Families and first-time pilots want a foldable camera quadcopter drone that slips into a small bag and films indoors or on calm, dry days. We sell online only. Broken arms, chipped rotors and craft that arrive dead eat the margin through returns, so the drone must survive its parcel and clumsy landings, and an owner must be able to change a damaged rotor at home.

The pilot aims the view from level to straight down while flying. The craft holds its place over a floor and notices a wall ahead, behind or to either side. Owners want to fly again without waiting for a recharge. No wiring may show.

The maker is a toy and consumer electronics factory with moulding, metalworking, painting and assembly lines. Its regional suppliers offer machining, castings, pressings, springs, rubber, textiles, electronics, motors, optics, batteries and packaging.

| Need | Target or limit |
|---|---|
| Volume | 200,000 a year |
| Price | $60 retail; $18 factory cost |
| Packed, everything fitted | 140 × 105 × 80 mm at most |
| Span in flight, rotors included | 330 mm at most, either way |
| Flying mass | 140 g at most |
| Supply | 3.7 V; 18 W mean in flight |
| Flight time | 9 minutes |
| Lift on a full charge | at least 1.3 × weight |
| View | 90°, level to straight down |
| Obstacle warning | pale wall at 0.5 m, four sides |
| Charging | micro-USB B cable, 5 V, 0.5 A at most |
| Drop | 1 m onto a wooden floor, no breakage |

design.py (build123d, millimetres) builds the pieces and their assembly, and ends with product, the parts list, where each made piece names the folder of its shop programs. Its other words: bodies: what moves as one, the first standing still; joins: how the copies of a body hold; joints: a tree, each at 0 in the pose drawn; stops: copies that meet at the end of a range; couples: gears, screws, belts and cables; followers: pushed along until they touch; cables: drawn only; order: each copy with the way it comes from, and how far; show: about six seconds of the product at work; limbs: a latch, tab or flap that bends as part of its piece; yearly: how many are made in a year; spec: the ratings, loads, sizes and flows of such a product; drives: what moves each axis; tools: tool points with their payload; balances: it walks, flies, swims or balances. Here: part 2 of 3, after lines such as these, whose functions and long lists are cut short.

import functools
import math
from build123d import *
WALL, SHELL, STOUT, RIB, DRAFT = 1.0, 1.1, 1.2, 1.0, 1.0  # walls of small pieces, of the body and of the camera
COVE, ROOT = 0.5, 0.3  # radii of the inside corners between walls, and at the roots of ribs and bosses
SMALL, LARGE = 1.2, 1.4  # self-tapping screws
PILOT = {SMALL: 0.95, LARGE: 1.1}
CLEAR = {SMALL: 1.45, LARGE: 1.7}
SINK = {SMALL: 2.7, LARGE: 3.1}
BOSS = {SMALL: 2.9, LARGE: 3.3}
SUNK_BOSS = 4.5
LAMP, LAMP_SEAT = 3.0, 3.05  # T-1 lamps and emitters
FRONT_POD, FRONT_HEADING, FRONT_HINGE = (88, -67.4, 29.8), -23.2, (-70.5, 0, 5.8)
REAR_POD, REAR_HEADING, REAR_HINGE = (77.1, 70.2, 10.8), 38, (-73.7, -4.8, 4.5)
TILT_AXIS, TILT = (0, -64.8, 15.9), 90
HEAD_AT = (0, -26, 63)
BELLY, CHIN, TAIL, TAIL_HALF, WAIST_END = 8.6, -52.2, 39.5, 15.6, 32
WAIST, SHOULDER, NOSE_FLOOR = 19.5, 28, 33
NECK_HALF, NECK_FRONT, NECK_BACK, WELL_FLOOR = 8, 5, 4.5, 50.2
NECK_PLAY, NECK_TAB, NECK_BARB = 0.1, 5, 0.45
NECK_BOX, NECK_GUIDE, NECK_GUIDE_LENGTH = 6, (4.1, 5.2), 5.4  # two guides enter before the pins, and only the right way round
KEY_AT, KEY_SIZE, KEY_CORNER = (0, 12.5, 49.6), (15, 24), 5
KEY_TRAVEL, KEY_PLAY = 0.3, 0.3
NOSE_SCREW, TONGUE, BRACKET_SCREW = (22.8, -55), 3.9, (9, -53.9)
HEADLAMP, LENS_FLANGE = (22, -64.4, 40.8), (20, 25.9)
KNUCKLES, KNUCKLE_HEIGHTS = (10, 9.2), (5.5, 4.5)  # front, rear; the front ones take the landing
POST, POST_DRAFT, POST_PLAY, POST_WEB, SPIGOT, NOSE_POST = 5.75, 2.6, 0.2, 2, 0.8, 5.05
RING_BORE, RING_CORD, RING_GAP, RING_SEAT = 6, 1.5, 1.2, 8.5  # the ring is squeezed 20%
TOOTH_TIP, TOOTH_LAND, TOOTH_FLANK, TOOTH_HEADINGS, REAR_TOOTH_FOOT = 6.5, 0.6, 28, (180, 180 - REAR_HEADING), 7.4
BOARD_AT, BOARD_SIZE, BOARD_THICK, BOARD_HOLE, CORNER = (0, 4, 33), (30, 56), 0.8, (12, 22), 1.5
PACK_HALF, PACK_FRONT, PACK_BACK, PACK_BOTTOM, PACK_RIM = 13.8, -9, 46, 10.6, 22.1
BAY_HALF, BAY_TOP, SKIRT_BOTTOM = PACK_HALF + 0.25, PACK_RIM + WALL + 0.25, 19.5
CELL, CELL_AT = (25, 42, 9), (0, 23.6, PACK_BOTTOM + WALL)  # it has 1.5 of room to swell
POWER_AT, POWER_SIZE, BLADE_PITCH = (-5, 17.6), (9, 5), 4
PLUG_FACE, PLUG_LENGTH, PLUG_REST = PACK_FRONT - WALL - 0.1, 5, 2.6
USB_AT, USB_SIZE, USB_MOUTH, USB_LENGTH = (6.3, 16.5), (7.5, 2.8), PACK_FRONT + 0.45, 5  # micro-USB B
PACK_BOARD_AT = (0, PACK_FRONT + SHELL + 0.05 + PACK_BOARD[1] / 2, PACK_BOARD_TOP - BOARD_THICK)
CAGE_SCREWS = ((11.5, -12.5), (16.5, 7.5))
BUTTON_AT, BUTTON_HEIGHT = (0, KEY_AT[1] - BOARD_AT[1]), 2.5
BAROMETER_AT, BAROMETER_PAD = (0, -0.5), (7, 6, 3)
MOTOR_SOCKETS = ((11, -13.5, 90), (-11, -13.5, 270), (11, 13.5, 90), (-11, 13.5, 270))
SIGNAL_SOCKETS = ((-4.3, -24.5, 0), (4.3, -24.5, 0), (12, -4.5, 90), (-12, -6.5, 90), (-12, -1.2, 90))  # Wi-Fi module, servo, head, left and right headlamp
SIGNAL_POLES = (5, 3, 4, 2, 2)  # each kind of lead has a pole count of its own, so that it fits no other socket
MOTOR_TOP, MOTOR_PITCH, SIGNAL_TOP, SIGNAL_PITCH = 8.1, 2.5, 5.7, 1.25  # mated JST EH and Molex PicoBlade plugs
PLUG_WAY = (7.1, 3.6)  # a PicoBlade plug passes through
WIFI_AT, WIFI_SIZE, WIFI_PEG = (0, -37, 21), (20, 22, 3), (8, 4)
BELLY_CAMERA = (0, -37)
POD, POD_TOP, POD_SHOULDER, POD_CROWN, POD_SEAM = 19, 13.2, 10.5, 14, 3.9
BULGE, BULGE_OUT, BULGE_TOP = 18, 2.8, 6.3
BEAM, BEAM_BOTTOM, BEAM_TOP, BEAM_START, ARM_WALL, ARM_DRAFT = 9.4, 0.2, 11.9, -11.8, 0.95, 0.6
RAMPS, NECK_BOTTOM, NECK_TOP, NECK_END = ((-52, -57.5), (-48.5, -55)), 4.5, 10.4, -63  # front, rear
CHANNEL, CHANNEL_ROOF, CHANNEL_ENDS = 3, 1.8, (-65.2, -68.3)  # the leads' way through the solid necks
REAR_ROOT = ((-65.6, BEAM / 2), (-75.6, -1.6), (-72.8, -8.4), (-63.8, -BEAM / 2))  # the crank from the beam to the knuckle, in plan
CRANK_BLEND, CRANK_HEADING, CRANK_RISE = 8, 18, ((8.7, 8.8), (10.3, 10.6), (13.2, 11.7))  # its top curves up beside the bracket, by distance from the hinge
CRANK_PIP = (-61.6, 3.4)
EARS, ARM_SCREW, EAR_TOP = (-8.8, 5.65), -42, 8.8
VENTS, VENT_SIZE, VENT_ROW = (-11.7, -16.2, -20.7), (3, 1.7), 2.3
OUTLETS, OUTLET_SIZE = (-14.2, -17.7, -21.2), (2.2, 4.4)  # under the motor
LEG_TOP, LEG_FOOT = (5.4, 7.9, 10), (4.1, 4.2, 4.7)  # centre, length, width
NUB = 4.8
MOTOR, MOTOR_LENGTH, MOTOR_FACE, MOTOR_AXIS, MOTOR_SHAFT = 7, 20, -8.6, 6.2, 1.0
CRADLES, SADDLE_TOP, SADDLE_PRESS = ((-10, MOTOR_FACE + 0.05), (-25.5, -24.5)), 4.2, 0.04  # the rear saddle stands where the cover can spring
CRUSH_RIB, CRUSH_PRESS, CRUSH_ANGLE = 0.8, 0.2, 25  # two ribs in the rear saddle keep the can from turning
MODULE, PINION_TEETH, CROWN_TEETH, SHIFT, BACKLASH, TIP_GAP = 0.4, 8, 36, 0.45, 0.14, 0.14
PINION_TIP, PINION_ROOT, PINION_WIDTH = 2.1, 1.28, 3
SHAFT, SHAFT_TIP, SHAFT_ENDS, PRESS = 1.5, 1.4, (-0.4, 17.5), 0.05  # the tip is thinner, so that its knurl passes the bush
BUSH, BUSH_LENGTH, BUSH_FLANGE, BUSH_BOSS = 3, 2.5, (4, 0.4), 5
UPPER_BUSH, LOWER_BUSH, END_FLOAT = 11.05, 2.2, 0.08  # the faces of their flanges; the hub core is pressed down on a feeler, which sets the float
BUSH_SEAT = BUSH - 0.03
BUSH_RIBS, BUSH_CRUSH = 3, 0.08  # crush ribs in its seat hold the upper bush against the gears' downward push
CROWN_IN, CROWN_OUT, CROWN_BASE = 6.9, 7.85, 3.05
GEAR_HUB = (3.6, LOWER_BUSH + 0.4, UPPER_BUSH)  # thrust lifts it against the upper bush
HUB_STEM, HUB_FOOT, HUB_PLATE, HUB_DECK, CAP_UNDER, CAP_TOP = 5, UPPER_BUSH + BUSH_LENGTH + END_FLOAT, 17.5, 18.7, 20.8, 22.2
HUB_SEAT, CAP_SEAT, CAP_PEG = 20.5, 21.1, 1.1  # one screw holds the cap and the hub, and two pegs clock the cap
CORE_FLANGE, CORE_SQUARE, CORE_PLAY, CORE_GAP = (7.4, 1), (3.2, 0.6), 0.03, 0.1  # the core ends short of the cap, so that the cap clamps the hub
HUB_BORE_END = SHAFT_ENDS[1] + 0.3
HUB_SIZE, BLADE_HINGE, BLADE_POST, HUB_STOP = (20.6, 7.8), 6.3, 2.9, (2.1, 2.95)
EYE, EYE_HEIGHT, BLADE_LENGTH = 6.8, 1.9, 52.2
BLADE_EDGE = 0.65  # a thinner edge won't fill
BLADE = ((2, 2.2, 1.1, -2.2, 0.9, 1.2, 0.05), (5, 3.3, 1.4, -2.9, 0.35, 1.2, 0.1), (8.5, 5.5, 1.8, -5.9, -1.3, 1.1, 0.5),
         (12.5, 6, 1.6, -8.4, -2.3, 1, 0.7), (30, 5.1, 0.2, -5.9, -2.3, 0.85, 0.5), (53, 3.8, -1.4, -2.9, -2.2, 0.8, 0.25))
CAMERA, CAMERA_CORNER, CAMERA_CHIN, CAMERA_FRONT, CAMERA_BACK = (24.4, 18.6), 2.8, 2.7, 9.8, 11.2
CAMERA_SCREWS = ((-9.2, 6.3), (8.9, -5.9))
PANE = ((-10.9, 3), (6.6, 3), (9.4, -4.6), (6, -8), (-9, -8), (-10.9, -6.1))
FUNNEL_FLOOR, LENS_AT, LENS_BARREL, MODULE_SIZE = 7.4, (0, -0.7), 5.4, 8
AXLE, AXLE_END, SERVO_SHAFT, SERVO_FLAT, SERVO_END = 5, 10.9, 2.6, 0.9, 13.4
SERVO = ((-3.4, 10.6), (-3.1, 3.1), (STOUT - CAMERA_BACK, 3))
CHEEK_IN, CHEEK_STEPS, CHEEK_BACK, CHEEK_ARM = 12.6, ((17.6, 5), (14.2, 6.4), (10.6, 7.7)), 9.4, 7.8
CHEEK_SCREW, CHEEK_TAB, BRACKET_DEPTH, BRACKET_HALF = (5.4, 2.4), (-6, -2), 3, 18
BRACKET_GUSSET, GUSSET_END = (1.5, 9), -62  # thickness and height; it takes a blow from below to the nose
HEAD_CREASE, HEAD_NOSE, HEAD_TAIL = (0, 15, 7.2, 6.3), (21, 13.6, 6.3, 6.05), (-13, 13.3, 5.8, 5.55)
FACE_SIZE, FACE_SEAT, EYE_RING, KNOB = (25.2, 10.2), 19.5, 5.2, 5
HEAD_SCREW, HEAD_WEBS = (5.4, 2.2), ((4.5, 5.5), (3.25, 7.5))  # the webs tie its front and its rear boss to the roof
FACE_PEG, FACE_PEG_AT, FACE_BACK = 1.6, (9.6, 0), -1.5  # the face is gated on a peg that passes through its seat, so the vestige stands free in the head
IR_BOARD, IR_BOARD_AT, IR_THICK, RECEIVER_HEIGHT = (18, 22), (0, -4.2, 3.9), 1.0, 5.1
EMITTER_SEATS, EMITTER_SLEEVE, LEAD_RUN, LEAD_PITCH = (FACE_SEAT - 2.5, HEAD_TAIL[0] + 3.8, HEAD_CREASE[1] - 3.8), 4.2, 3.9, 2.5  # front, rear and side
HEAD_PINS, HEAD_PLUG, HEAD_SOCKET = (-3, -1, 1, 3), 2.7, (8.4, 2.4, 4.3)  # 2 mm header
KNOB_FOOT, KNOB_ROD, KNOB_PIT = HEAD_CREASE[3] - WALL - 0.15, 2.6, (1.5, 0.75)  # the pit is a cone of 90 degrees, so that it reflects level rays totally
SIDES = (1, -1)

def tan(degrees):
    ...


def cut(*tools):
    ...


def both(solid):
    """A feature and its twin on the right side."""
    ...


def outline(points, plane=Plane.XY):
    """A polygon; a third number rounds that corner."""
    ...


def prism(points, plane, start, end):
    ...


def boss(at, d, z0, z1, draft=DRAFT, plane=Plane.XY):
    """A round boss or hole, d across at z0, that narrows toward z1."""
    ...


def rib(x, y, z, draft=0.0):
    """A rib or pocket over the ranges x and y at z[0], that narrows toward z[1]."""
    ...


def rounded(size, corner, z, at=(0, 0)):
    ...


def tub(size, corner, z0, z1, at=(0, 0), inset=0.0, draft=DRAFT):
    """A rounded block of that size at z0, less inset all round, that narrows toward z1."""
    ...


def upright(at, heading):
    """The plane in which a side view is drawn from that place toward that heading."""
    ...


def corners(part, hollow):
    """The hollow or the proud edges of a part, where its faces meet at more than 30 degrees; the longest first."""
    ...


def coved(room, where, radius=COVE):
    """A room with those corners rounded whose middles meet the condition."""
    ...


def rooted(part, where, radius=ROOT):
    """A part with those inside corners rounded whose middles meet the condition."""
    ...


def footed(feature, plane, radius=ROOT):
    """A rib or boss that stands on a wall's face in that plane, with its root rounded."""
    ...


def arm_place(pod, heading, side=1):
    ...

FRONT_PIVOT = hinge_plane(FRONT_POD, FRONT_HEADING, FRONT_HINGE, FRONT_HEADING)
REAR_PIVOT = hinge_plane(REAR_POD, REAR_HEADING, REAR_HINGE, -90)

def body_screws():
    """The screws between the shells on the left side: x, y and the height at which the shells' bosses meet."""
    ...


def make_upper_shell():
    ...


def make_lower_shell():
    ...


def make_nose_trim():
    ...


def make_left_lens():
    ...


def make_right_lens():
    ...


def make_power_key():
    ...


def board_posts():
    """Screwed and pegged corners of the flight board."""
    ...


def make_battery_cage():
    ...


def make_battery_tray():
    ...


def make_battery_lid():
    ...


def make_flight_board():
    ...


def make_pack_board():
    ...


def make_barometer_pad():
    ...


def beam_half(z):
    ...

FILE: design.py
@functools.cache
def arm_skin(rear, inset=0.0):
    """Pod, beam and neck above the cover; with an inset, the room in them."""
    (hx, hy, _), half, low = REAR_HINGE if rear else FRONT_HINGE, BEAM / 2, -2
    if rear:
        crest = [(-90, BEAM_TOP - 0.6), (-56, BEAM_TOP - 0.6), (-54.5, BEAM_TOP), (5, BEAM_TOP)]
        plan = [*REAR_ROOT[:-1], (*REAR_ROOT[-1], CRANK_BLEND), (0, -half), (0, half)]
    else:
        plan = [(hx + 1, half), (hx + 1, -half), (0, -half), (0, half)]
        crest = [(-90, NECK_TOP), (-55, NECK_TOP), (-53, BEAM_TOP), (5, BEAM_TOP)]
    wire = outline(plan).outer_wire()
    with BuildPart() as skin:
        loft([Face(wire.offset_2d(-inset - (z - BEAM_BOTTOM) * tan(ARM_DRAFT), Kind.INTERSECTION)).moved(Pos(0, 0, z)) for z in (low, POD_TOP)], ruled=True)
        add(prism([*((x + 0.4 * inset, z - inset) for x, z in crest), (5, low), (-90, low)], Plane.XZ, -20, 20), mode=Mode.INTERSECT)
        if rear:
            rise = [(run + 0.4 * inset, z - inset) for run, z in CRANK_RISE]
            with BuildSketch(upright((hx, hy), CRANK_HEADING)):
                with BuildLine():
                    ThreePointArc(*rise)
                    Polyline(rise[2], (rise[2][0], 20), (-20, 20), (-20, rise[0][1]), rise[0])
                make_face()
            extrude(amount=20, both=True, mode=Mode.SUBTRACT)
        radius = lambda z: POD / 2 - inset - (z - POD_SEAM) * tan(DRAFT)
        revolve(outline([(0, low), (radius(low), low), (radius(POD_SHOULDER), POD_SHOULDER - 0.4 * inset), (POD_CROWN / 2 - 0.45 * inset, POD_TOP - inset), (0, POD_TOP - inset)], Plane.XZ), Axis.Z)
        add(boss((BULGE_OUT, 0), BULGE - 2 * inset + 2 * (POD_SEAM - low) * tan(DRAFT), low, BULGE_TOP - inset))
    return skin.part


def under_arm(rear):
    """All that lies under the rim of an arm."""
    rim = [(30, POD_SEAM), (BEAM_START, POD_SEAM), (BEAM_START - 0.2, BEAM_BOTTOM), (RAMPS[rear][0], BEAM_BOTTOM), (RAMPS[rear][1], NECK_BOTTOM), (-110, NECK_BOTTOM)]
    return prism([*rim, (-110, -40), (30, -40)], Plane.XZ, -40, 40)


def knuckle_plane(rear):
    """The underside of the knuckle in the left arm's own frame."""
    place, pivot = (arm_place(REAR_POD, REAR_HEADING), REAR_PIVOT) if rear else (arm_place(FRONT_POD, FRONT_HEADING), FRONT_PIVOT)
    return Plane(place.inverse() * pivot.location)


def knuckle_bore(rear):
    return boss((0, 0), POST + POST_PLAY + 2 * tan(POST_DRAFT), -1, KNUCKLE_HEIGHTS[rear] + 1, POST_DRAFT, knuckle_plane(rear))


def tooth_plane(rear):
    """Level with the pod's underside, with x from the hinge to the detent's tooth."""
    x, y, _ = knuckle_plane(rear).from_local_coords((0, 0, KNUCKLE_HEIGHTS[rear] / 2))
    return Plane((x, y, 0), x_dir=Vector(1, 0, 0).rotate(Axis.Z, TOOTH_HEADINGS[rear]))


def knuckle_tooth(rear):
    """A rear tooth stands high on a pad, so that it meets only the top of its spring."""
    plane, foot, root = tooth_plane(rear), REAR_TOOTH_FOOT if rear else NECK_BOTTOM, KNUCKLES[rear] / 2 - 0.8
    half = TOOTH_LAND / 2 + (TOOTH_TIP - root) * tan(TOOTH_FLANK)
    with BuildPart() as tooth:
        extrude(outline([(root, -half), (TOOTH_TIP, -TOOTH_LAND / 2), (TOOTH_TIP, TOOTH_LAND / 2), (root, half)], plane.offset(foot)), amount=8, taper=0.5)
        if rear:
            add(plane.location * rib((root, root + 0.9), (-1.8, 1.8), (foot - 4, foot)))
        add(boss((0, 0), 3 * TOOTH_TIP, 0, KNUCKLE_HEIGHTS[rear], 0, knuckle_plane(rear)), mode=Mode.INTERSECT)
    return tooth.part


def wire_gap():
    """The way out for the motor leads, under a front knuckle."""
    return boss((0, 0), KNUCKLES[0] + 2.4, 0, -FRONT_HINGE[2], 0, knuckle_plane(False))


def arm_screws():
    return [(EARS[0], EARS[1]), (EARS[0], -EARS[1]), (ARM_SCREW, 0)]


def clip_notch(play):
    return rib((BULGE_OUT + BULGE / 2 - 1.2 - play, BULGE_OUT + BULGE / 2 + 1), (-2.2 - play, 2.2 + play), (POD_SEAM - 0.3, BULGE_TOP + 0.3))


def motor_seat(lift=0.0):
    return boss((0, MOTOR_AXIS + lift), MOTOR, MOTOR_FACE + 1, MOTOR_FACE - MOTOR_LENGTH, 0, Plane.YZ)


def arm(rear):
    ceiling = BEAM_TOP - ARM_WALL / 2
    with BuildPart() as part:
        add(arm_skin(rear))
        for at in arm_screws()[:2]:
            add(boss(at, BOSS[SMALL], POD_SEAM, EAR_TOP))
            add(rib((at[0] - 0.45, at[0] + 0.45), (at[1] * 0.7, at[1]), (EAR_TOP - 0.5, POD_SHOULDER)))
        cut(coved(arm_skin(rear, ARM_WALL), lambda p: p.Z > 0 and p.X > RAMPS[rear][0]), under_arm(rear), clip_notch(0.1))
        with BuildSketch(Plane.XY.offset(POD_TOP)):
            Circle(3.7)
            Circle(2.9, mode=Mode.SUBTRACT)
        extrude(amount=0.6)
        # the neck carries the whole arm: it is solid but for the leads' channel
        x, step = RAMPS[rear][1], NECK_BOTTOM + ARM_WALL + 0.15
        add(prism([(-90, NECK_BOTTOM), (x - 0.15, NECK_BOTTOM), (x - 0.1, step), (x + 3.5, step), (x + 3.6, POD_TOP), (-90, POD_TOP)], Plane.XZ, -20, 20) & arm_skin(rear, ARM_WALL / 2))
        channel = rib((CHANNEL_ENDS[rear], x + 5), (-CHANNEL / 2, CHANNEL / 2), (NECK_BOTTOM, POD_TOP), ARM_DRAFT) & arm_skin(rear, CHANNEL_ROOF)
        cut(coved(channel, lambda p: p.Z > NECK_BOTTOM + 3 and abs(p.Y) > CHANNEL / 3 and p.X < x + 4.8))
        if not rear:
            cut(wire_gap())
        else:
            add(boss(CRANK_PIP, 1.2, BEAM_TOP - 1, BEAM_TOP - 0.2, 15))
        add(boss((0, 0), KNUCKLES[rear], 0, KNUCKLE_HEIGHTS[rear], POST_DRAFT, knuckle_plane(rear)))
        add(boss((0, 0), KNUCKLES[rear], 0, KNUCKLE_HEIGHTS[rear], -POST_DRAFT, knuckle_plane(rear)) & arm_skin(rear, ARM_WALL / 2))
        add(knuckle_tooth(rear))
        # seat of the upper bush, cradles and end stops of the motor, spigots for the cover
        add(footed(boss((0, 0), BUSH_BOSS, UPPER_BUSH + BUSH_FLANGE[1], POD_TOP - 0.5, -DRAFT), Plane((0, 0, POD_TOP - ARM_WALL), z_dir=(0, 0, -1))))
        across = (-beam_half(ceiling) + 0.4, beam_half(ceiling) - 0.4)
        roof, within = Plane((0, 0, BEAM_TOP - ARM_WALL), z_dir=(0, 0, -1)), rib((ARM_SCREW, 0), across, (0, POD_TOP))
        stop = lambda x: rib((x, x + RIB), across, (MOTOR_AXIS + PINION_TIP + 0.3, ceiling))
        cradles = [rib(x, across, (MOTOR_AXIS + 1.8, ceiling)) for x in CRADLES]
        add([cradles[0] - motor_seat(), stop(MOTOR_FACE + 0.05)])
        add([(footed(cradles[1], roof) & within) - motor_seat(), footed(stop(MOTOR_FACE - MOTOR_LENGTH - 0.3 - RIB), roof) & within])
        add(footed(boss((ARM_SCREW, 0), BOSS[SMALL], POD_SEAM, ceiling, -DRAFT), roof, COVE))
        for at in arm_screws():
            add(boss(at, BOSS[SMALL] - 0.2, POD_SEAM, POD_SEAM - 0.7, 8))
            cut(boss(at, PILOT[SMALL], 0, EAR_TOP - 0.9, 0))
        cut(knuckle_bore(rear), boss((0, 0), BUSH_SEAT, UPPER_BUSH, POD_TOP + 1, 0))
        with BuildSketch(Plane.XY.offset(POD_TOP)):
            with PolarLocations((BUSH + CRUSH_RIB) / 2 - BUSH_CRUSH, BUSH_RIBS):
                Circle(CRUSH_RIB / 2)
        extrude(amount=-ARM_WALL)
        with BuildSketch(Plane.XY.offset(BEAM_TOP)):
            with Locations([(x, s * VENT_ROW) for x in VENTS for s in SIDES]):
                SlotOverall(*VENT_SIZE)
        extrude(amount=-ARM_WALL - COVE, mode=Mode.SUBTRACT)
    return part.part


def make_front_arm():
    return arm(rear=False)


def make_left_rear_arm():
    return arm(rear=True)


def make_right_rear_arm():
    with BuildPart() as part:
        add(make_left_rear_arm())
        mirror(about=Plane.XZ, mode=Mode.REPLACE)
    return part.part


def cover_cup(inset, leg):
    """The lower part of a pod, with the leg of a front arm; with an inset, the room in it."""
    with BuildPart() as cup:
        for x, d in ((0, POD), (BULGE_OUT, BULGE)):
            drum = boss((x, 0), d - 2 * inset, POD_SEAM, inset)
            add(coved(drum, lambda p: p.Z < WALL) if inset else drum)
        add(rib((BEAM_START + 0.05 - 3 * inset, -5), (inset - BEAM / 2, BEAM / 2 - inset), (POD_SEAM, BEAM_BOTTOM + inset), 0.6))
        if leg:
            loft([rounded((long - 2 * inset, wide - 2 * inset), corner - inset, z, (x, 0)) for (x, long, wide), corner, z in ((LEG_TOP, 2.6, ARM_WALL), (LEG_FOOT, 1.6, inset - FRONT_POD[2]))], ruled=True)
    return cup.part


def cover_strip(rear):
    """The upper face of the strip that closes the beam, seen from the side."""
    return [(BEAM_START + 0.5, BEAM_BOTTOM + ARM_WALL), (RAMPS[rear][0] + 0.3, BEAM_BOTTOM + ARM_WALL), (RAMPS[rear][1] + 0.3, NECK_BOTTOM + ARM_WALL), (NECK_END, NECK_BOTTOM + ARM_WALL)]


def crush_ribs():
    reach, angle = (MOTOR + CRUSH_RIB) / 2 - CRUSH_PRESS, math.radians(CRUSH_ANGLE)
    ribs = Part() + [boss((s * reach * math.sin(angle), MOTOR_AXIS - reach * math.cos(angle)), CRUSH_RIB, *CRADLES[1], 0, Plane.YZ) for s in SIDES]
    return ribs & rib(CRADLES[1], (-MOTOR / 2, MOTOR / 2), (BEAM_BOTTOM + 0.5, SADDLE_TOP), 0.5)


def arm_cover(rear):
    half, leg, ramp = beam_half(NECK_BOTTOM) - ARM_WALL - 0.1, not rear, RAMPS[rear]
    with BuildPart() as cover:
        add(cover_cup(0, leg))
        add(clip_notch(0) & boss((BULGE_OUT, 0), BULGE + 0.6, 0, POD_TOP, 0) - boss((BULGE_OUT, 0), BULGE - 2 * ARM_WALL, 0, POD_TOP, 0))
        cut(cover_cup(ARM_WALL, leg))
        add([boss(at, SUNK_BOSS, POD_SEAM, 0, 0.5) for at in arm_screws()[:2]])
        add(prism([*cover_strip(rear), (NECK_END, NECK_BOTTOM), (ramp[1], NECK_BOTTOM), (ramp[0], BEAM_BOTTOM), (BEAM_START + 0.5, BEAM_BOTTOM)], Plane.XZ, -half, half))
        cut(*(rib((NECK_END - 1, ramp[1]), (s * (CHANNEL / 2 - 0.1), s * BEAM), (0, POD_TOP)) for s in SIDES))
        add(boss((0, 0), BUSH_BOSS, 0.5, -1.4, 3))
        add(boss((0, 0), 3.4, -1.4, -NUB, 7))
        # seat of the lower bush, saddles that clamp the motor in its cradles, ribs that keep the strip stiff, screw seats
        add(boss((0, 0), BUSH_BOSS, LOWER_BUSH - BUSH_FLANGE[1], 0.5, 0))
        add([rib(x, (0.1 - half, half - 0.1), (BEAM_BOTTOM + 0.5, SADDLE_TOP), 0.5) - motor_seat(SADDLE_PRESS) for x in CRADLES])
        add(crush_ribs())
        for s in SIDES:
            side = footed(rib((ARM_SCREW - 4, EARS[0]), (s * (half - RIB), s * BEAM), (BEAM_BOTTOM + 0.5, POD_SEAM - 0.6), 0.5), Plane.XY.offset(BEAM_BOTTOM + ARM_WALL), 0.4)
            add(side & rib((ramp[0], EARS[0]), (-half, half), (BEAM_BOTTOM + ARM_WALL, POD_SEAM), 0.5))
            add(rib((BEAM_START + 0.15, EARS[0]), (s * (half - RIB), s * (half + 0.6)), (BEAM_BOTTOM + 0.5, POD_SEAM - 0.6), 0.5))
        add(boss((ARM_SCREW, 0), SUNK_BOSS, POD_SEAM, BEAM_BOTTOM + 0.5, -DRAFT))
        cut(boss((0, 0), BUSH_SEAT, POD_SEAM, LOWER_BUSH - BUSH_LENGTH - 0.1, 0), boss((0, 0), SHAFT + 0.5, 1, SHAFT_ENDS[0] - 0.3, 0))
        with BuildSketch(Plane.XY.offset(BEAM_BOTTOM)):
            with Locations([(x, 0) for x in OUTLETS]):
                SlotOverall(*OUTLET_SIZE[::-1], rotation=90)
        extrude(amount=ARM_WALL + 0.1, mode=Mode.SUBTRACT)
        for at in arm_screws():
            cut(boss(at, BOSS[SMALL] - 0.1, POD_SEAM, POD_SEAM - 0.7, 8), boss(at, CLEAR[SMALL], -1, POD_SEAM, 0), boss(at, SINK[SMALL], -1, 1.2, 0))
    return cover.part


def make_front_arm_cover():
    return arm_cover(rear=False)


def make_rear_arm_cover():
    return arm_cover(rear=True)


# ---------------------------------------------------------------- drives
def pinion_flank(radius):
    """Half the angle of a pinion tooth at that radius, and the pressure angle there."""
    pitch = MODULE * PINION_TEETH / 2
    pressure = math.acos(min(pitch * math.cos(math.radians(20)) / radius, 1))
    return MODULE * (math.pi / 2 + 2 * SHIFT * tan(20)) / (2 * pitch) + tan(20) - math.radians(20) - math.tan(pressure) + pressure, pressure


def make_pinion():
    polar = lambda r, a: (r * math.cos(a), r * math.sin(a))
    base = MODULE * PINION_TEETH / 2 * math.cos(math.radians(20))
    flank = [polar(r, pinion_flank(r)[0]) for r in (base, (2 * base + PINION_TIP) / 3, PINION_TIP)]
    foot = polar(PINION_ROOT - 0.05, pinion_flank(base)[0])
    with BuildSketch() as tooth:
        with BuildLine():
            Polyline((0, 0), foot, flank[0])
            ThreePointArc(*flank)
            Line(flank[2], (flank[2][0], 0))
            mirror(about=Plane.XZ)
        make_face()
    with BuildPart() as pinion:
        with BuildSketch():
            Circle(PINION_ROOT)
            with PolarLocations(0, PINION_TEETH):
                add(tooth.sketch)
            Circle((MOTOR_SHAFT - 0.04) / 2, mode=Mode.SUBTRACT)
        extrude(amount=PINION_WIDTH)
    return pinion.part


def crown_tooth(radius):
    """The section of a crown tooth at that radius: the rack that rolls on the pinion there."""
    rolling = radius * PINION_TEETH / CROWN_TEETH
    half, pressure = pinion_flank(rolling)
    width = lambda depth: math.pi * radius / CROWN_TEETH - half * rolling - BACKLASH / 2 + (depth - rolling) * math.tan(pressure)
    tip, root = PINION_ROOT + TIP_GAP, PINION_TIP + TIP_GAP
    return outline([(s * width(depth), MOTOR_AXIS - depth) for s, depth in ((-1, root), (1, root), (1, tip), (-1, tip))], Plane.YZ.offset(radius))


def make_crown_gear():
    hub, low, high = GEAR_HUB
    rim, web, bore = MOTOR_AXIS - PINION_TIP - TIP_GAP, CROWN_BASE + 0.8, (SHAFT - PRESS) / 2
    with BuildPart() as tooth:
        loft([crown_tooth(CROWN_IN), crown_tooth(CROWN_OUT - 0.05)], ruled=True)
    with BuildPart() as gear:
        revolve(outline([(bore + 0.2, low), (hub / 2, low), (hub / 2, CROWN_BASE), (CROWN_OUT, CROWN_BASE), (CROWN_OUT, rim), (CROWN_IN - 0.1, rim), (CROWN_IN - 0.4, web),
                         (hub / 2, web), (hub / 2 - 0.1, high), (bore + 0.2, high), (bore, high - 0.3), (bore, low + 0.3)], Plane.XZ), Axis.Z)
        with PolarLocations(0, CROWN_TEETH, start_angle=180 / CROWN_TEETH):
            add(tooth.part)
    return gear.part


def shaft_profile():
    (low, high), r, tip, edge = SHAFT_ENDS, SHAFT / 2, SHAFT_TIP / 2, 0.2
    return [(0, low), (r - edge, low), (r, low + edge), (r, HUB_FOOT - edge), (tip, HUB_FOOT), (tip, high - edge), (tip - edge, high), (0, high)]


def make_rotor_shaft():  # knurled under the gear and the hub core
    with BuildPart() as shaft:
        revolve(outline(shaft_profile(), Plane.XZ), Axis.Z)
    return shaft.part


# ---------------------------------------------------------------- rotors
def core_square(play):
    """The end of the core that centres and drives the hub."""
    size, corner = CORE_SQUARE
    return tub((size, size), corner, HUB_PLATE, HUB_SEAT - CORE_GAP, inset=-play)


def make_hub_core():
    bore = SHAFT_TIP - PRESS
    with BuildPart() as core:
        add(boss((0, 0), HUB_STEM, HUB_PLATE, HUB_FOOT))
        add(boss((0, 0), CORE_FLANGE[0], HUB_PLATE, HUB_PLATE - CORE_FLANGE[1]))
        add(core_square(0))
        cut(boss((0, 0), bore, HUB_FOOT, HUB_BORE_END, 0), boss((0, 0), bore + 0.4, HUB_FOOT, HUB_FOOT + 0.4, 30), boss((0, 0), PILOT[SMALL], HUB_SEAT, HUB_BORE_END, 0))
    return core.part


def make_hub():
    with BuildPart() as hub:
        with BuildSketch(Plane.XY.offset(HUB_PLATE)):
            SlotOverall(*HUB_SIZE)
        extrude(amount=HUB_DECK - HUB_PLATE)
        add([boss((a * HUB_STOP[0], b * HUB_STOP[1]), 1.3, HUB_DECK, CAP_UNDER, 0) for a in SIDES for b in SIDES])
        add(both(boss((BLADE_HINGE, 0), BLADE_POST, HUB_DECK, CAP_UNDER, 0) + boss((BLADE_HINGE, 0), CAP_PEG, CAP_UNDER, CAP_UNDER + 0.45, 5)))
        cut(core_square(CORE_PLAY))
    return hub.part


def make_hub_cap():
    floor = CAP_TOP - 0.6
    with BuildPart() as cap:
        with BuildSketch(Plane.XY.offset(CAP_UNDER)):
            SlotOverall(*HUB_SIZE)
        extrude(amount=CAP_TOP - CAP_UNDER)
        fillet(cap.edges().group_by(Axis.Z)[-1], 0.4)
        with BuildSketch(Plane.XY.offset(floor)):
            SlotOverall(HUB_SIZE[0] - 1.9, HUB_SIZE[1] - 1.9)
            Rectangle(HUB_SIZE[0], 0.7, mode=Mode.SUBTRACT)
            Circle(2.1, mode=Mode.SUBTRACT)
            with GridLocations(2 * BLADE_HINGE, 0, 2, 1):
                Rectangle(0.7, HUB_SIZE[1], mode=Mode.SUBTRACT)
                Circle(0.9, mode=Mode.SUBTRACT)
        extrude(amount=1, mode=Mode.SUBTRACT)
        add(boss((0, 0), HUB_STEM - 0.7, CAP_UNDER, HUB_SEAT, 0))
        cut(boss((0, 0), SINK[SMALL], CAP_TOP, CAP_SEAT, 0), boss((0, 0), CLEAR[SMALL], CAP_SEAT, HUB_SEAT, 0))
        cut(*both(boss((BLADE_HINGE, 0), CAP_PEG + 0.1, CAP_UNDER, CAP_UNDER + 0.5, 5)))
    return cap.part


def blade_rows(count=16):
    """The blade's sections at even steps along its span."""
    for k in range(count):
        span = BLADE[0][0] + (BLADE[-1][0] - BLADE[0][0]) * k / (count - 1)
        a, b = next((a, b) for a, b in zip(BLADE, BLADE[1:]) if span <= b[0] + 1e-6)
        yield [u + (v - u) * (span - a[0]) / (b[0] - a[0]) for u, v in zip(a, b)]


def blade_section(x, lead_y, lead_z, trail_y, trail_z, thick, camber):
    arc = lambda s: [(x, lead_y, lead_z + s * BLADE_EDGE / 2), (x, (lead_y + trail_y) / 2, (lead_z + trail_z) / 2 + camber + s * thick / 2), (x, trail_y, trail_z + s * BLADE_EDGE / 2)]
    top, bottom = arc(1), arc(-1)[::-1]
    return Face(Wire([Edge.make_three_point_arc(*top), Edge.make_line(top[2], bottom[0]), Edge.make_three_point_arc(*bottom), Edge.make_line(bottom[2], top[0])]))


def make_anticlockwise_blade():
    with BuildPart() as blade:
        loft([blade_section(*row) for row in blade_rows()])
        with BuildSketch(Plane.XY.offset(-5)):
            with Locations((BLADE_LENGTH + 1, 0.45)):
                Rectangle(7, 12)
            with Locations((BLADE_LENGTH - 5, 0.45)):
                RectangleRounded(10, 7.6, 2.6, mode=Mode.SUBTRACT)
        extrude(amount=10, mode=Mode.SUBTRACT)
        with BuildSketch():
            Circle(EYE / 2)
            with Locations((2.4, 0)):
                Ellipse(5.4, 3)
        extrude(amount=EYE_HEIGHT)
        cut(boss((0, 0), BLADE_POST + 0.2, -1, 3, 0))
    return blade.part


def make_clockwise_blade():
    with BuildPart() as blade:
        add(make_anticlockwise_blade())
        mirror(about=Plane.XZ, mode=Mode.REPLACE)
    return blade.part


# ---------------------------------------------------------------- camera
def camera_tub(inset, z):
    """Its upper corners are round and its lower ones bevelled."""
    def section(e, height):
        x, y, chin = CAMERA[0] / 2 - e, CAMERA[1] / 2 - e, CAMERA_CHIN - 0.6 * e
        with BuildSketch(Plane.XY.offset(height)) as sketch:
            Rectangle(2 * x, 2 * y)
            chamfer(sketch.vertices().group_by(Axis.Y)[0], chin)
            fillet(sketch.vertices().group_by(Axis.Y)[-1], CAMERA_CORNER - e)
        return sketch.sketch

    with BuildPart() as part:
        loft([section(inset, 0), section(inset + abs(z) * tan(DRAFT), z)], ruled=True)
    return part.part


def pane_outline(inset, z):
    return Face(outline(PANE, Plane.XY.offset(z)).outer_wire().offset_2d(-inset, Kind.INTERSECTION) if inset else outline(PANE, Plane.XY.offset(z)).outer_wire())


def funnel(inset):
    """The hood round the lens; with an inset, its back."""
    k, (x, y) = 0.95 * inset, LENS_AT
    throat = [(x - 5.5 - k, y + 3 + k), (x + 3.1 + k, y + 3 + k), (x + 4.3 + k, y - 2.6), (x + 3 + k, y - 4 - k), (x - 4.9 - k, y - 4 - k), (x - 5.5 - k, y - 3.4 - k)]
    with BuildPart() as part:
        loft([outline(throat, Plane.XY.offset(FUNNEL_FLOOR - inset)), pane_outline(0.6 - k, CAMERA_FRONT - WALL - inset)], ruled=True)
    return part.part


def axle_bore():
    return boss((0, 0), AXLE + 0.25, -20, 20, 0, Plane.YZ)


def make_camera_front():
    inner = CAMERA_FRONT - 2 * WALL
    with BuildPart() as front:
        add(camera_tub(0, CAMERA_FRONT))
        chamfer(front.edges().group_by(Axis.Z)[-1], 0.3)
        cut(camera_tub(STOUT, inner) - funnel(WALL))
        add([boss(at, SUNK_BOSS - 0.2, 0, inner + 0.5, -0.6) & camera_tub(WALL / 2, CAMERA_FRONT) for at in CAMERA_SCREWS])
        # ribs on both sides of the camera module set its horizon
        add(both(rib((MODULE_SIZE / 2 + 0.02, MODULE_SIZE / 2 + STOUT), (LENS_AT[1] - 3.6, LENS_AT[1] + 3.6), (inner + 0.5, FUNNEL_FLOOR - 2.8), 0.5)))
        extrude(pane_outline(0, CAMERA_FRONT), amount=WALL, dir=(0, 0, -1), mode=Mode.SUBTRACT)
        extrude(rounded((16.2, 3.6), 0.8, CAMERA_FRONT, (-2.6, 6)), amount=-0.7, mode=Mode.SUBTRACT)
        cut(funnel(0), boss(LENS_AT, LENS_BARREL + 0.2, 5, CAMERA_FRONT, 0))
        cut(axle_bore(), *(boss(at, PILOT[SMALL], 0, 3.8, 0) for at in CAMERA_SCREWS))
    return front.part


def camera_rump(inset):
    with BuildPart() as part:
        add(camera_tub(inset, inset - CAMERA_BACK))
        for s in SIDES:
            split(bisect_by=Plane((0, s * 4.4, -CAMERA_BACK), z_dir=(0, s, -1)).offset(-inset), keep=Keep.BOTTOM)
    return part.part


def camera_counterbores():
    return [boss(at, SINK[SMALL], -WALL, -CAMERA_BACK - 1, -0.6) for at in CAMERA_SCREWS]


def make_camera_back():
    with BuildPart() as back:
        add(camera_rump(0))
        cut(camera_rump(STOUT))
        add([boss(at, SUNK_BOSS, 0, -CAMERA_BACK, -0.6) & camera_rump(WALL / 2) for at in CAMERA_SCREWS])
        # ribs on both sides of the servo
        for s in SIDES:
            add(rib((0, 5), (s * (SERVO[1][1] + 0.1), s * (SERVO[1][1] + 0.1 + RIB)), (0.5 - CAMERA_BACK, 3.9 - CAMERA_BACK)))
        cut(axle_bore(), *camera_counterbores(), *(boss(at, CLEAR[SMALL], 0, -2, 0) for at in CAMERA_SCREWS))
        cut(rib((-5, 3), (-4.3 - PLUG_WAY[1], -4.3), (-5, -CAMERA_BACK)))  # for the ribbon and the servo's plug
    return back.part


def make_camera_window():
    with BuildPart() as window:
        extrude(pane_outline(0.1, 0), amount=WALL, dir=(0, 0, 1))
    return window.part


def cheek_body(inset):
    """The drum and its arm; x runs to the rear and z outward."""
    (drum, z1), (ring, z2), (disc, z3) = [(d / 2 - inset, z - inset) for d, z in CHEEK_STEPS]
    k, low = 0.6 * (1 - inset / 2), -inset
    with BuildPart() as part:
        revolve(outline([(0, low), (drum, low), (drum - 0.08, z1 - k), (drum - 0.08 - k, z1), (ring, z1),
                         (ring - 0.05, z2 - 0.3), (ring - 0.35, z2), (disc, z2), (disc - 0.05, z3 - 0.3), (disc - 0.35, z3), (0, z3)], Plane.XZ), Axis.Z)
        add(rib((2, CHEEK_BACK - inset), (inset - CHEEK_ARM, CHEEK_ARM - inset), (low, z1 - 0.1), 0.6))
    return part.part

def cheek_holes():
    """The driver's way in through the drum, and the screw's hole."""
    return [boss(CHEEK_SCREW, 2.9, -12, 0, 0, Plane.YZ), boss(CHEEK_SCREW, CLEAR[SMALL], 0, CHEEK_BACK + 1, 0, Plane.YZ)]


def make_left_cheek():
    with BuildPart() as cheek:
        add(cheek_body(0))
        cut(cheek_body(WALL))
        # the camera's hollow axle, with the socket that the servo's shaft is pressed into, and a locating tab
        tip, floor = AXLE_END - CHEEK_IN, SERVO_END - CHEEK_IN + 0.4
        add(boss((0, 0), AXLE, tip, CHEEK_STEPS[2][1] - 0.5, -0.6))
        cut(boss((0, 0), SERVO_SHAFT - PRESS, tip, floor, 0) - rib((-2, 2), (SERVO_FLAT - PRESS / 2, 2), (tip, floor)), boss((0, 0), 2 * SERVO_FLAT - 0.1, floor, CHEEK_STEPS[2][1] - WALL))
        cut(boss((0, 0), SERVO_SHAFT + 0.4, tip, tip + 0.6, 45))
        add(rib((CHEEK_BACK - 0.5, CHEEK_BACK + 2.5), CHEEK_TAB, (0, WALL)))
        cut(*cheek_holes())
    return cheek.part


def make_right_cheek():
    with BuildPart() as cheek:
        add(make_left_cheek())
        mirror(about=Plane.YZ, mode=Mode.REPLACE)
    return cheek.part


def bracket_holes(reach=0.0):
    top = NOSE_FLOOR - TILT_AXIS[2]
    return both(boss((BRACKET_SCREW[0], TILT_AXIS[1] - BRACKET_SCREW[1]), PILOT[SMALL], -top - reach, 3.8 - top, 0, Plane.XZ))


def make_camera_bracket():
    top, low, out, bar = NOSE_FLOOR - TILT_AXIS[2], BELLY - TILT_AXIS[2], BRACKET_HALF, 4.6
    front, back = -CHEEK_BACK, -CHEEK_BACK - BRACKET_DEPTH
    screw, leg = (CHEEK_IN + CHEEK_SCREW[1], CHEEK_SCREW[0]), (CHEEK_IN + STOUT, out - STOUT)
    with BuildPart() as bracket:
        add(rib((-out, out), (low, top), (front, back)))
        chamfer(bracket.edges().filter_by(Axis.X).group_by(Axis.Y)[-1].sort_by(Axis.Z)[0], ROOT)  # it clears the rounded corner of the chin
        cut(rib((-CHEEK_IN, CHEEK_IN), (low, top - bar), (front, back)))
        (thick, high), end = BRACKET_GUSSET, TILT_AXIS[1] - GUSSET_END
        add(both(prism([(top, front), (top, end), (top - STOUT, end), (top - high, front)], Plane.YZ, out - thick, out) & rib((out - thick, out), (low, top), (front, end), 0.5)))
        # cored from behind, but for the roots of the legs
        for x, y in ((leg, (CHEEK_TAB[1] + 1.3, screw[1] - 1.8)), ((0, BRACKET_SCREW[0] - 1.8), (top - bar + STOUT, top - STOUT))):
            cut(*both(rib(x, y, (front - STOUT, back))))
        cut(*both(rib((CHEEK_IN, CHEEK_IN + WALL + 0.1), (CHEEK_TAB[0] - 0.08, CHEEK_TAB[1] + 0.08), (front, back))))
        cut(*both(boss(screw, PILOT[SMALL], front, back, 0)), *bracket_holes())
    return bracket.part


# ---------------------------------------------------------------- head
def head_section(z, half, lobe, flat, inset):
    x, r, top = half - lobe, lobe - inset, flat - inset
    right = [Edge.make_three_point_arc((x, -r, z), (x + r, 0, z), (x, r, z)), Edge.make_line((x, r, z), (x - 1.2, top, z))]
    return Face(Wire([*right, Edge.make_line((x - 1.2, top, z), (1.2 - x, top, z)), *(e.mirror(Plane.YZ) for e in right[::-1]), Edge.make_line((-x, -r, z), (x, -r, z))]))


@functools.cache
def head_body(way, inset):
    """The front (1) or back (-1) of the head; with an inset, the room in it."""
    end = HEAD_NOSE if way > 0 else HEAD_TAIL
    stop = FACE_SEAT - inset if way > 0 else end[0] + inset
    with BuildPart() as part:
        loft([head_section(*row, inset) for row in (HEAD_CREASE, end)], ruled=True)
        if inset:
            split(bisect_by=Plane((0, 0, stop), z_dir=(0, 0, way)), keep=Keep.BOTTOM)
    return part.part


def head_lining(way):
    """The inner layer of the head's wall, into which the roots of ribs and bosses are blended."""
    return head_body(way, WALL / 2) - head_body(way, WALL - 0.01)


def neck_room(reach):
    """The way for the plug through the neck, open to the rear, and the slits that free its side walls."""
    span, side = (HEAD_CREASE[2] + 1.1, HEAD_AT[2] - WELL_FLOOR + reach), NECK_HALF - WALL
    lower = rib((-side, side), (-NECK_BACK - 1, NECK_FRONT - WALL), span, -0.6) + both(rib((side - 1, side), (0, NECK_FRONT + 1), span, -0.6))
    upper = rib((-4.4, 4.4), (-1, HEAD_PLUG + 1.2), (HEAD_CREASE[2] + 1.2, HEAD_CREASE[2] - 1.8))
    return Rot(90, 0, 0) * (lower + upper)


def neck_box(inset):
    """The rear of the neck, which belongs to the back of the head; with an inset, the room in it."""
    return rib((inset - NECK_BOX, NECK_BOX - inset), (WELL_FLOOR - HEAD_AT[2] + inset, 0.7 - HEAD_CREASE[2] - inset), (0, inset - NECK_BACK), 0.5)


def head_notches():
    """The seats of the side emitters and of the knob, half in each shell."""
    return [*both(boss((0, 0), LAMP_SEAT, 10, 20, 0, Plane.YZ)), boss((0, 0), KNOB + 0.06, -4, -9, 0, Plane.XZ)]


def head_shell(way):
    keep, (y, z), half = Keep.TOP if way > 0 else Keep.BOTTOM, IR_BOARD_AT[1:], HEAD_CREASE[1]
    end, edge = FACE_SEAT - 0.5 if way > 0 else HEAD_TAIL[0] + 0.5, z + way * IR_BOARD[1] / 2
    inside = end - way * (WALL - 0.5)
    with BuildPart() as shell:
        add(head_body(way, 0))
        add([ring.split(Plane.XY, keep) for ring in both(boss((0, 0), EYE_RING, half - 2.8, half + 1, 0, Plane.YZ))])
        cut(coved(head_body(way, WALL), lambda p: abs(p.Z) > WALL))
        # ribs that the side emitters bear on, and slotted ribs for the board
        lobe = (head_lining(way) & rib((half - 7, half), (-4, 4), (0, inside))) + [rib((half - 7, half), (s * 1.1, s * (1.1 + RIB)), (0, inside), -0.6) & head_body(way, WALL / 2) for s in SIDES]
        add(both(rooted(lobe, lambda p: abs(p.Z - inside / 2) < 1) & rib((half - 2.8, half + 1), (-5, 5), (0, end), -0.6)))
        holder = rib((5.6, 5.6 + RIB), (-8, y + IR_THICK + 1.2), (edge - 2 * way, end), -0.6) & head_body(way, WALL / 2)
        holder = rooted(holder + (head_lining(way) & rib((4, 7), (-8, 0), (0, end))), lambda p: p.X > 5)
        add(both(holder - rib((-9, 9), (y - 0.02, y + IR_THICK + 0.02), (0, edge + 0.05 * way))))
    return shell.part


def head_boss(d, web, end):
    """A screw boss from the crease to the end wall, tied to the flat of the roof by a web over that range of x."""
    way = math.copysign(1, end)
    post = (boss(HEAD_SCREW, d, 0, end, -0.7) + rib(web, (HEAD_SCREW[1], 8), (0, end), -0.7)) & head_body(way, WALL / 2)
    return rooted(post + (head_lining(way) & rib((2, 9), (-1, 8), (0, end))), lambda p: p.Y < 5 or abs(p.Z) < abs(end) - 2)


def make_head_front():
    with BuildPart() as front:
        add(head_shell(1))
        foot = WELL_FLOOR - HEAD_AT[2]
        add(rib((-NECK_HALF, NECK_HALF), (foot, -6.5), (0, NECK_FRONT), 0.5))
        add(both(rib((NECK_BOX + 0.1, NECK_HALF), (foot, -HEAD_CREASE[2] - 0.05), (0, -NECK_BACK), 0.5)))
        # the neck's side walls spring; their barbs hook under the floor of the well, and are ramped so that about 12 N unplugs the head
        catch, x = foot - SHELL, NECK_HALF
        barb = [(x - 1.5, foot + 1), (x, foot + 1), (x, catch), (x + NECK_BARB, catch - NECK_BARB), (x + NECK_BARB, catch - 0.7), (x - 0.2, catch - 2), (x - 1.5, catch - 2)]
        for s in SIDES:
            extrude(outline([(s * a, b) for a, b in barb]), amount=NECK_TAB / 2, both=True, taper=0.5)
        cut(neck_room(4))
        with BuildSketch(Plane.XY.offset(FACE_SEAT)):
            SlotOverall(*FACE_SIZE)
        extrude(amount=2, mode=Mode.SUBTRACT)
        fillet([edge for edge in corners(front.part, hollow=True) if abs((edge @ 0.5).Z - FACE_SEAT) < 0.01], 0.4)
        add(both(head_boss(BOSS[SMALL], HEAD_WEBS[0], FACE_SEAT - 0.5) - boss(HEAD_SCREW, PILOT[SMALL], 0, 3.8, 0)))
        cut(*head_notches(), boss((0, 0), EYE_RING + 0.2, FACE_SEAT - 2, FACE_SEAT, 0), boss(FACE_PEG_AT, FACE_PEG + 0.4, FACE_SEAT, FACE_SEAT - WALL))
    return front.part


def head_counterbores():
    return both(boss(HEAD_SCREW, SINK[SMALL], -WALL, HEAD_TAIL[0] - 1, -0.5))


def make_head_back():
    end = HEAD_TAIL[0]
    with BuildPart() as back:
        add(head_shell(-1))
        add(boss((0, 0), EYE_RING - 0.3, end + 2.8, end - 1, 0))  # rear eye
        add(footed(boss((0, 0), EYE_RING - 0.3, end + 2.8, end, 0), Plane.XY.offset(end + WALL)))
        add(both(head_boss(SUNK_BOSS + 0.2, HEAD_WEBS[1], end)))
        add(neck_box(0) - coved(neck_box(WALL), lambda p: p.Z < -0.1) - head_body(-1, WALL / 2))
        # the guides, pointed toward their slots
        (inner, outer), foot = NECK_GUIDE, WELL_FLOOR - HEAD_AT[2]
        tip = foot - NECK_GUIDE_LENGTH
        guide = Solid.extrude_taper(outline([(inner, foot + 0.5), (inner, tip + 1), (inner + 0.3, tip), (outer - 0.3, tip), (outer, tip + 1), (outer, foot + 0.5)]), (0, 0, -NECK_BACK), 0.5)
        add(both(guide.split(Plane((0, tip, 1.2 - NECK_BACK), z_dir=(0, -1, -1)), Keep.BOTTOM)))
        cut(*head_notches(), boss((0, 0), LAMP_SEAT, end + 3, end - 2, 0), *head_counterbores(), *both(boss(HEAD_SCREW, CLEAR[SMALL], 0, -2, 0)))
    return back.part


def make_head_face():
    with BuildPart() as face:
        with BuildSketch():
            SlotOverall(FACE_SIZE[0] - 0.2, FACE_SIZE[1] - 0.2)
        extrude(amount=WALL)
        chamfer(face.edges().group_by(Axis.Z)[0], 0.3)  # a lead-in that clears the rounded corner of its seat
        add([boss((0, 0), EYE_RING, WALL, WALL + 1.4, 3), boss((0, 0), EYE_RING, 0, FACE_BACK, 3), boss(FACE_PEG_AT, FACE_PEG, 0, FACE_BACK, 3)])
        cut(boss((0, 0), LAMP_SEAT, -2, 3, 0))
    return face.part


def make_receiver_knob():  # dyed black, but clear to infrared
    """A light guide: the polished pit in its top turns level echoes down the rod, which ends just over the receiver's lens."""
    r, rod, (pit, deep), top = KNOB / 2, KNOB_ROD / 2, KNOB_PIT, 3.5
    end = IR_BOARD_AT[1] + IR_THICK + RECEIVER_HEIGHT + 0.2 - KNOB_FOOT
    with BuildPart() as knob:
        with BuildSketch(Plane.XZ):
            with BuildLine():
                Polyline((1.1, 2.7), (1, top), (pit / 2, top), (0, top - deep), (0, end), (rod - 0.05, end), (rod, -WALL), (r + 0.5, -WALL), (r + 0.5, 0), (r, 0), (r, 1.7), (r - 0.35, 1.7))
                ThreePointArc((r - 0.35, 1.7), (1.8, 2.35), (1.1, 2.7))
            make_face()
        revolve(axis=Axis.Z)
        # four dimples in the dome
        with BuildSketch(Plane.XY.offset(2)):
            with PolarLocations(1.75, 4, start_angle=45):
                Circle(0.5)
        extrude(amount=1, mode=Mode.SUBTRACT)
    return knob.part


# ---------------------------------------------------------------- bought parts
def turned(profile):
    with BuildPart() as part:
        revolve(outline(profile, Plane.XZ), Axis.Z)
    return part.part


def brick(size, z=0.0):
    with BuildPart() as part:
        with Locations((0, 0, z)):
            Box(*size, align=(Align.CENTER, Align.CENTER, Align.MIN))
    return part.part


def make_screw(d, length):
    r = round(1.9 * d, 1) / 2
    with BuildPart() as screw:
        add(turned([(0, -length), (0.1 * d, -length), (d / 2, 0.8 * d - length), (d / 2, 0), (r, 0), (r, 0.48 * d), (0.7 * r, 0.83 * d), (0, 0.83 * d)]))
        with BuildSketch(Plane.XY.offset(0.35 * d)):
            Rectangle(1.1 * d, 0.25 * d)
            Rectangle(0.25 * d, 1.1 * d)
        extrude(amount=d, mode=Mode.SUBTRACT)
    return screw.part


def make_motor_can():
    r, bore = MOTOR / 2, MOTOR_SHAFT / 2 + 0.02
    return turned([(0, -MOTOR_LENGTH), (r - 0.3, -MOTOR_LENGTH), (r, 0.3 - MOTOR_LENGTH), (r, -0.3), (r - 0.3, 0), (bore, 0), (bore, -17), (0, -17)])


def make_motor_shaft():  # knurled under the pinion
    return turned([(0, -16.9), (MOTOR_SHAFT / 2, -16.9), (MOTOR_SHAFT / 2, 3.8), (MOTOR_SHAFT / 2 - 0.15, 4), (0, 4)])


def make_bush():
    a, b, (flange, thick) = SHAFT / 2 + 0.02, BUSH / 2, BUSH_FLANGE
    return turned([(a, 0), (flange / 2, 0), (flange / 2, thick), (b, thick), (b, BUSH_LENGTH - 0.2), (b - 0.2, BUSH_LENGTH), (a, BUSH_LENGTH)])


def make_friction_ring():
    with BuildPart() as ring:
        Torus((RING_BORE + RING_CORD) / 2, RING_CORD / 2)
    return ring.part


def lamp_body():
    with BuildPart() as body:
        add(boss((0, 0), LAMP + 0.8, 0, 1, 0))
        add(boss((0, 0), LAMP, 1, 3.66, 0))
        with Locations((0, 0, 3.66)):
            Sphere(LAMP / 2)
    return body.part


def make_lamp():
    with BuildPart() as lamp:
        add(lamp_body())
        add(both(rib((1, 1.5), (-0.25, 0.25), (-4, 0))))
    return lamp.part


def make_emitter():
    """Its leads are bent down to the board, and a black sleeve keeps its light from the receiver."""
    with BuildPart() as emitter:
        add(lamp_body())
        add(boss((0, 0), EMITTER_SLEEVE, -1, 1, 0))
        add(both(rib((1, 1.5), (-0.25, 0.25), (-LEAD_RUN, 0)) + rib((1, 1.5), (IR_BOARD_AT[1] - 0.6, 0.25), (-LEAD_RUN - 0.25, 0.25 - LEAD_RUN))))
    return emitter.part


def make_servo_case():
    with BuildPart() as case:
        add(rib(*SERVO))
        cut(boss((0, 0), SERVO_SHAFT + 0.06, SERVO[0][1] - 3, SERVO[0][1], 0, Plane.YZ))
    return case.part


def make_servo_output():
    with BuildPart() as output:
        add(boss((0, 0), SERVO_SHAFT, SERVO[0][1] - 2.95, SERVO_END, 0, Plane.YZ))
        cut(rib((SERVO[0][1], 20), (SERVO_FLAT, 2), (-2, 2)))
    return output.part


def make_camera_module():
    with BuildPart() as module:
        add(brick((MODULE_SIZE, MODULE_SIZE, 2.5), -2.5))
        add(turned([(0, 0), (LENS_BARREL / 2, 0), (LENS_BARREL / 2, 2), (LENS_BARREL / 2 - 0.2, 2.2), (1.9, 2.2), (1.3, 1.7), (0.7, 1.9), (0, 1.95)]))
    return module.part


def make_wifi_module():
    with BuildPart() as module:
        add(brick((*WIFI_SIZE[:2], 0.8)))
        add(brick((13, 13, WIFI_SIZE[2])))
        cut(*both(boss(WIFI_PEG, 1.3, 0, 1, 0)))
    return module.part


def make_cell():
    with BuildPart() as cell:
        add(brick(CELL))
        fillet(cell.edges().filter_by(Axis.Y), 2.5)
        fillet(cell.faces().filter_by(Axis.Y).edges(), COVE)
    return cell.part


def plug_blades(play, y0, y1):
    return both(rib((BLADE_PITCH / 2 - 0.25 - play, BLADE_PITCH / 2 + 0.25 + play), (y0, y1), (-1.25 - play, 1.25 + play)))


def make_pack_socket():
    with BuildPart() as socket:
        add(rib((-POWER_SIZE[0] / 2, POWER_SIZE[0] / 2), (0, 6), (-POWER_SIZE[1] / 2, POWER_SIZE[1] / 2)))
        cut(*plug_blades(0.02, 0, 5))
    return socket.part


def make_battery_plug():
    with BuildPart() as plug:
        add(rib((-POWER_SIZE[0] / 2, POWER_SIZE[0] / 2), (-PLUG_LENGTH, 0), (-POWER_SIZE[1] / 2, POWER_SIZE[1] / 2)))
        add(plug_blades(0, 0, 5.5))
        add(rib((PLUG_REST - 0.6, PLUG_REST + 0.6), (-PLUG_LENGTH, 0), (0, POWER_SIZE[1] / 2 + 1)))  # upside down, this key stands on a rest
    return plug.part


def make_charge_socket():
    with BuildPart() as socket:
        add(rib((-USB_SIZE[0] / 2, USB_SIZE[0] / 2), (0, USB_LENGTH), (-USB_SIZE[1] / 2, USB_SIZE[1] / 2)))
        cut(rib((-3.45, 3.45), (0, 3.5), (-0.93, 0.93)))  # micro-USB B mouth, 6.9 x 1.85
    return socket.part


def make_button_body():
    with BuildPart() as body:
        add(brick((4.2, 3.2, 1.7)))
        cut(boss((0, 0), 2.1, 0.8 - KEY_TRAVEL, 2, 0))
    return body.part


def make_button_plunger():
    return turned([(0, 0.8), (1, 0.8), (1, BUTTON_HEIGHT), (0, BUTTON_HEIGHT)])


def make_motor_socket():
    with BuildPart() as socket:
        add(brick((7.5, 3.8, 6)))
        add(brick((7, 3.4, MOTOR_TOP)))
    return socket.part


def make_signal_socket(poles):
    row = (poles - 1) * SIGNAL_PITCH
    with BuildPart() as socket:
        add(brick((row + 3, 3.2, 4.2)))
        add(brick((row + 2.25, 2.6, SIGNAL_TOP)))
    return socket.part


def make_head_plug():
    with BuildPart() as plug:
        add(brick((8, 2, 2.5), -2.5))
        add([rib((x - 0.25, x + 0.25), (-0.25, 0.25), (IR_THICK + 1, WELL_FLOOR - 3.2 - HEAD_AT[2] - IR_BOARD_AT[1])) for x in HEAD_PINS])
    return plug.part


def make_head_socket():
    with BuildPart() as socket:
        add(brick(HEAD_SOCKET, -HEAD_SOCKET[2]))
        cut(*(rib((x - 0.25, x + 0.25), (-0.25, 0.25), (0, -3.6)) for x in HEAD_PINS))
    return socket.part


# ---------------------------------------------------------------- places
CORNERS = ("front left", "front right", "rear left", "rear right")
ARMS = [arm_place(pod, heading, side) for pod, heading in ((FRONT_POD, FRONT_HEADING), (REAR_POD, REAR_HEADING)) for side in SIDES]
HUB_HEADINGS, BLADE_SWEEPS = (64, 117, 139, 42), ((4, -5), (-6, 5), (0, 0), (0, 0))
CLOCKWISE = (True, False, False, True)
HUBS = [Location(place.position, heading) for place, heading in zip(ARMS, HUB_HEADINGS)]
BLADES = [[hub * Rot(0, 0, 180 * k) * Location((BLADE_HINGE, 0, HUB_DECK + 0.1), sweep) for k, sweep in enumerate(sweeps)] for hub, sweeps in zip(HUBS, BLADE_SWEEPS)]
MOTORS = [place * Plane((MOTOR_FACE, 0, MOTOR_AXIS), x_dir=(0, 0, -1), z_dir=(1, 0, 0)).location for place in ARMS]
PIVOTS = [Plane((s * p.origin.X, p.origin.Y, p.origin.Z), z_dir=(s * p.z_dir.X, p.z_dir.Y, p.z_dir.Z)).location for p in (FRONT_PIVOT, REAR_PIVOT) for s in SIDES]
FORWARD, DOWN = Rot(90, 0, 0), Rot(180, 0, 0)
NOSE_CAMERA, HEAD, BOARD = Pos(*TILT_AXIS) * FORWARD, Pos(*HEAD_AT) * FORWARD, Pos(*BOARD_AT) * Pos(0, 0, BOARD_THICK)
SIGNALS = [BOARD * Location((x, y, 0), turn) for x, y, turn in SIGNAL_SOCKETS]
HEAD_BOARD = HEAD * Pos(*IR_BOARD_AT) * Rot(-90, 0, 0)
CHEEKS = [Plane((s * CHEEK_IN, *TILT_AXIS[1:]), x_dir=(0, 1, 0) if s > 0 else (0, -1, 0), z_dir=(s, 0, 0)).location for s in SIDES]
HEADLAMPS = [Pos(s * HEADLAMP[0], HEADLAMP[1] + 1, HEADLAMP[2]) * FORWARD for s in SIDES]
EMITTERS = [HEAD * Pos(0, 0, EMITTER_SEATS[0]), HEAD * Pos(0, 0, EMITTER_SEATS[1]) * Rot(0, 180, 0), *(HEAD * Pos(s * EMITTER_SEATS[2], 0, 0) * Rot(0, s * 90, 0) for s in SIDES)]
SMALL_SCREWS = [*(NOSE_CAMERA * Pos(*at, -WALL) * DOWN for at in CAMERA_SCREWS),
                *(NOSE_CAMERA * Pos(s * (CHEEK_IN + CHEEK_SCREW[1]), CHEEK_SCREW[0], WALL - CHEEK_BACK) for s in SIDES),
                *(Pos(s * BRACKET_SCREW[0], BRACKET_SCREW[1], NOSE_FLOOR + SHELL) for s in SIDES),
                *(HEAD * Pos(s * HEAD_SCREW[0], HEAD_SCREW[1], -WALL) * DOWN for s in SIDES)]
BODY_SCREWS = [*(Pos(s * x, y, z - POST_WEB) * DOWN for x, y, z in body_screws() for s in SIDES),
               *(Pos(s * x, y, BAY_TOP + WALL) for x, y in CAGE_SCREWS for s in SIDES),
               *(Pos(*at, BOARD_AT[2] + BOARD_THICK) for at in board_posts()[0])]

if __name__ == "__main__":
    front_arm, front_cover, rear_cover = make_front_arm(), make_front_arm_cover(), make_rear_arm_cover()
    can, motor_shaft, pinion, crown, shaft, bush, ring = make_motor_can(), make_motor_shaft(), make_pinion(), make_crown_gear(), make_rotor_shaft(), make_bush(), make_friction_ring()
    hub_core, hub, cap, clockwise, anticlockwise = make_hub_core(), make_hub(), make_hub_cap(), make_clockwise_blade(), make_anticlockwise_blade()
    lamp, emitter, module, motor_socket = make_lamp(), make_emitter(), make_camera_module(), make_motor_socket()
    five_pole, three_pole, four_pole, two_pole = (make_signal_socket(poles) for poles in SIGNAL_POLES[:4])
    hub_screw, small_screw, arm_screw, body_screw = make_screw(SMALL, 3), make_screw(SMALL, 4), make_screw(SMALL, 6), make_screw(LARGE, 6)
    assembly = Compound(children=[
        make_lower_shell(),  # Lower shell-1
        make_upper_shell(),  # Upper shell-1
        make_nose_trim(),  # Nose trim-1
        make_left_lens(),  # Left headlight lens-1
        make_right_lens(),  # Right headlight lens-1
        *[place * lamp for place in HEADLAMPS],  # Headlamp
        Pos(*KEY_AT) * make_power_key(),  # Power key-1
        make_battery_cage(),  # Battery cage-1
        Pos(POWER_AT[0], PLUG_FACE, POWER_AT[1]) * make_battery_plug(),  # Battery plug-1
        make_battery_tray(),  # Battery tray-1
        make_battery_lid(),  # Battery lid-1
        Pos(*CELL_AT) * make_cell(),  # Cell-1
        Pos(*PACK_BOARD_AT) * make_pack_board(),  # Pack board-1
        Pos(POWER_AT[0], PACK_FRONT, POWER_AT[1]) * make_pack_socket(),  # Pack socket-1
        Pos(USB_AT[0], USB_MOUTH, USB_AT[1]) * make_charge_socket(),  # Charge socket-1
        Pos(*BOARD_AT) * make_flight_board(),  # Flight board-1
        BOARD * Pos(*BUTTON_AT) * make_button_body(),  # Power switch-1
        BOARD * Pos(*BUTTON_AT) * make_button_plunger(),  # Switch plunger-1
        BOARD * Pos(*BAROMETER_AT) * make_barometer_pad(),  # Barometer pad-1
        *[BOARD * Location((x, y, 0), turn) * motor_socket for x, y, turn in MOTOR_SOCKETS],  # Motor socket
        SIGNALS[0] * five_pole,  # Five-pole socket-1
        SIGNALS[1] * three_pole,  # Three-pole socket-1
        SIGNALS[2] * four_pole,  # Signal socket-1
        *[place * two_pole for place in SIGNALS[3:]],  # Two-pole socket
        Pos(*WIFI_AT) * make_wifi_module(),  # Wi-Fi module-1
        NOSE_CAMERA * Pos(*LENS_AT, FUNNEL_FLOOR - WALL) * module,  # Camera module-1
        Pos(*BELLY_CAMERA, BELLY + SHELL + 1.2) * DOWN * module,  # Camera module-2
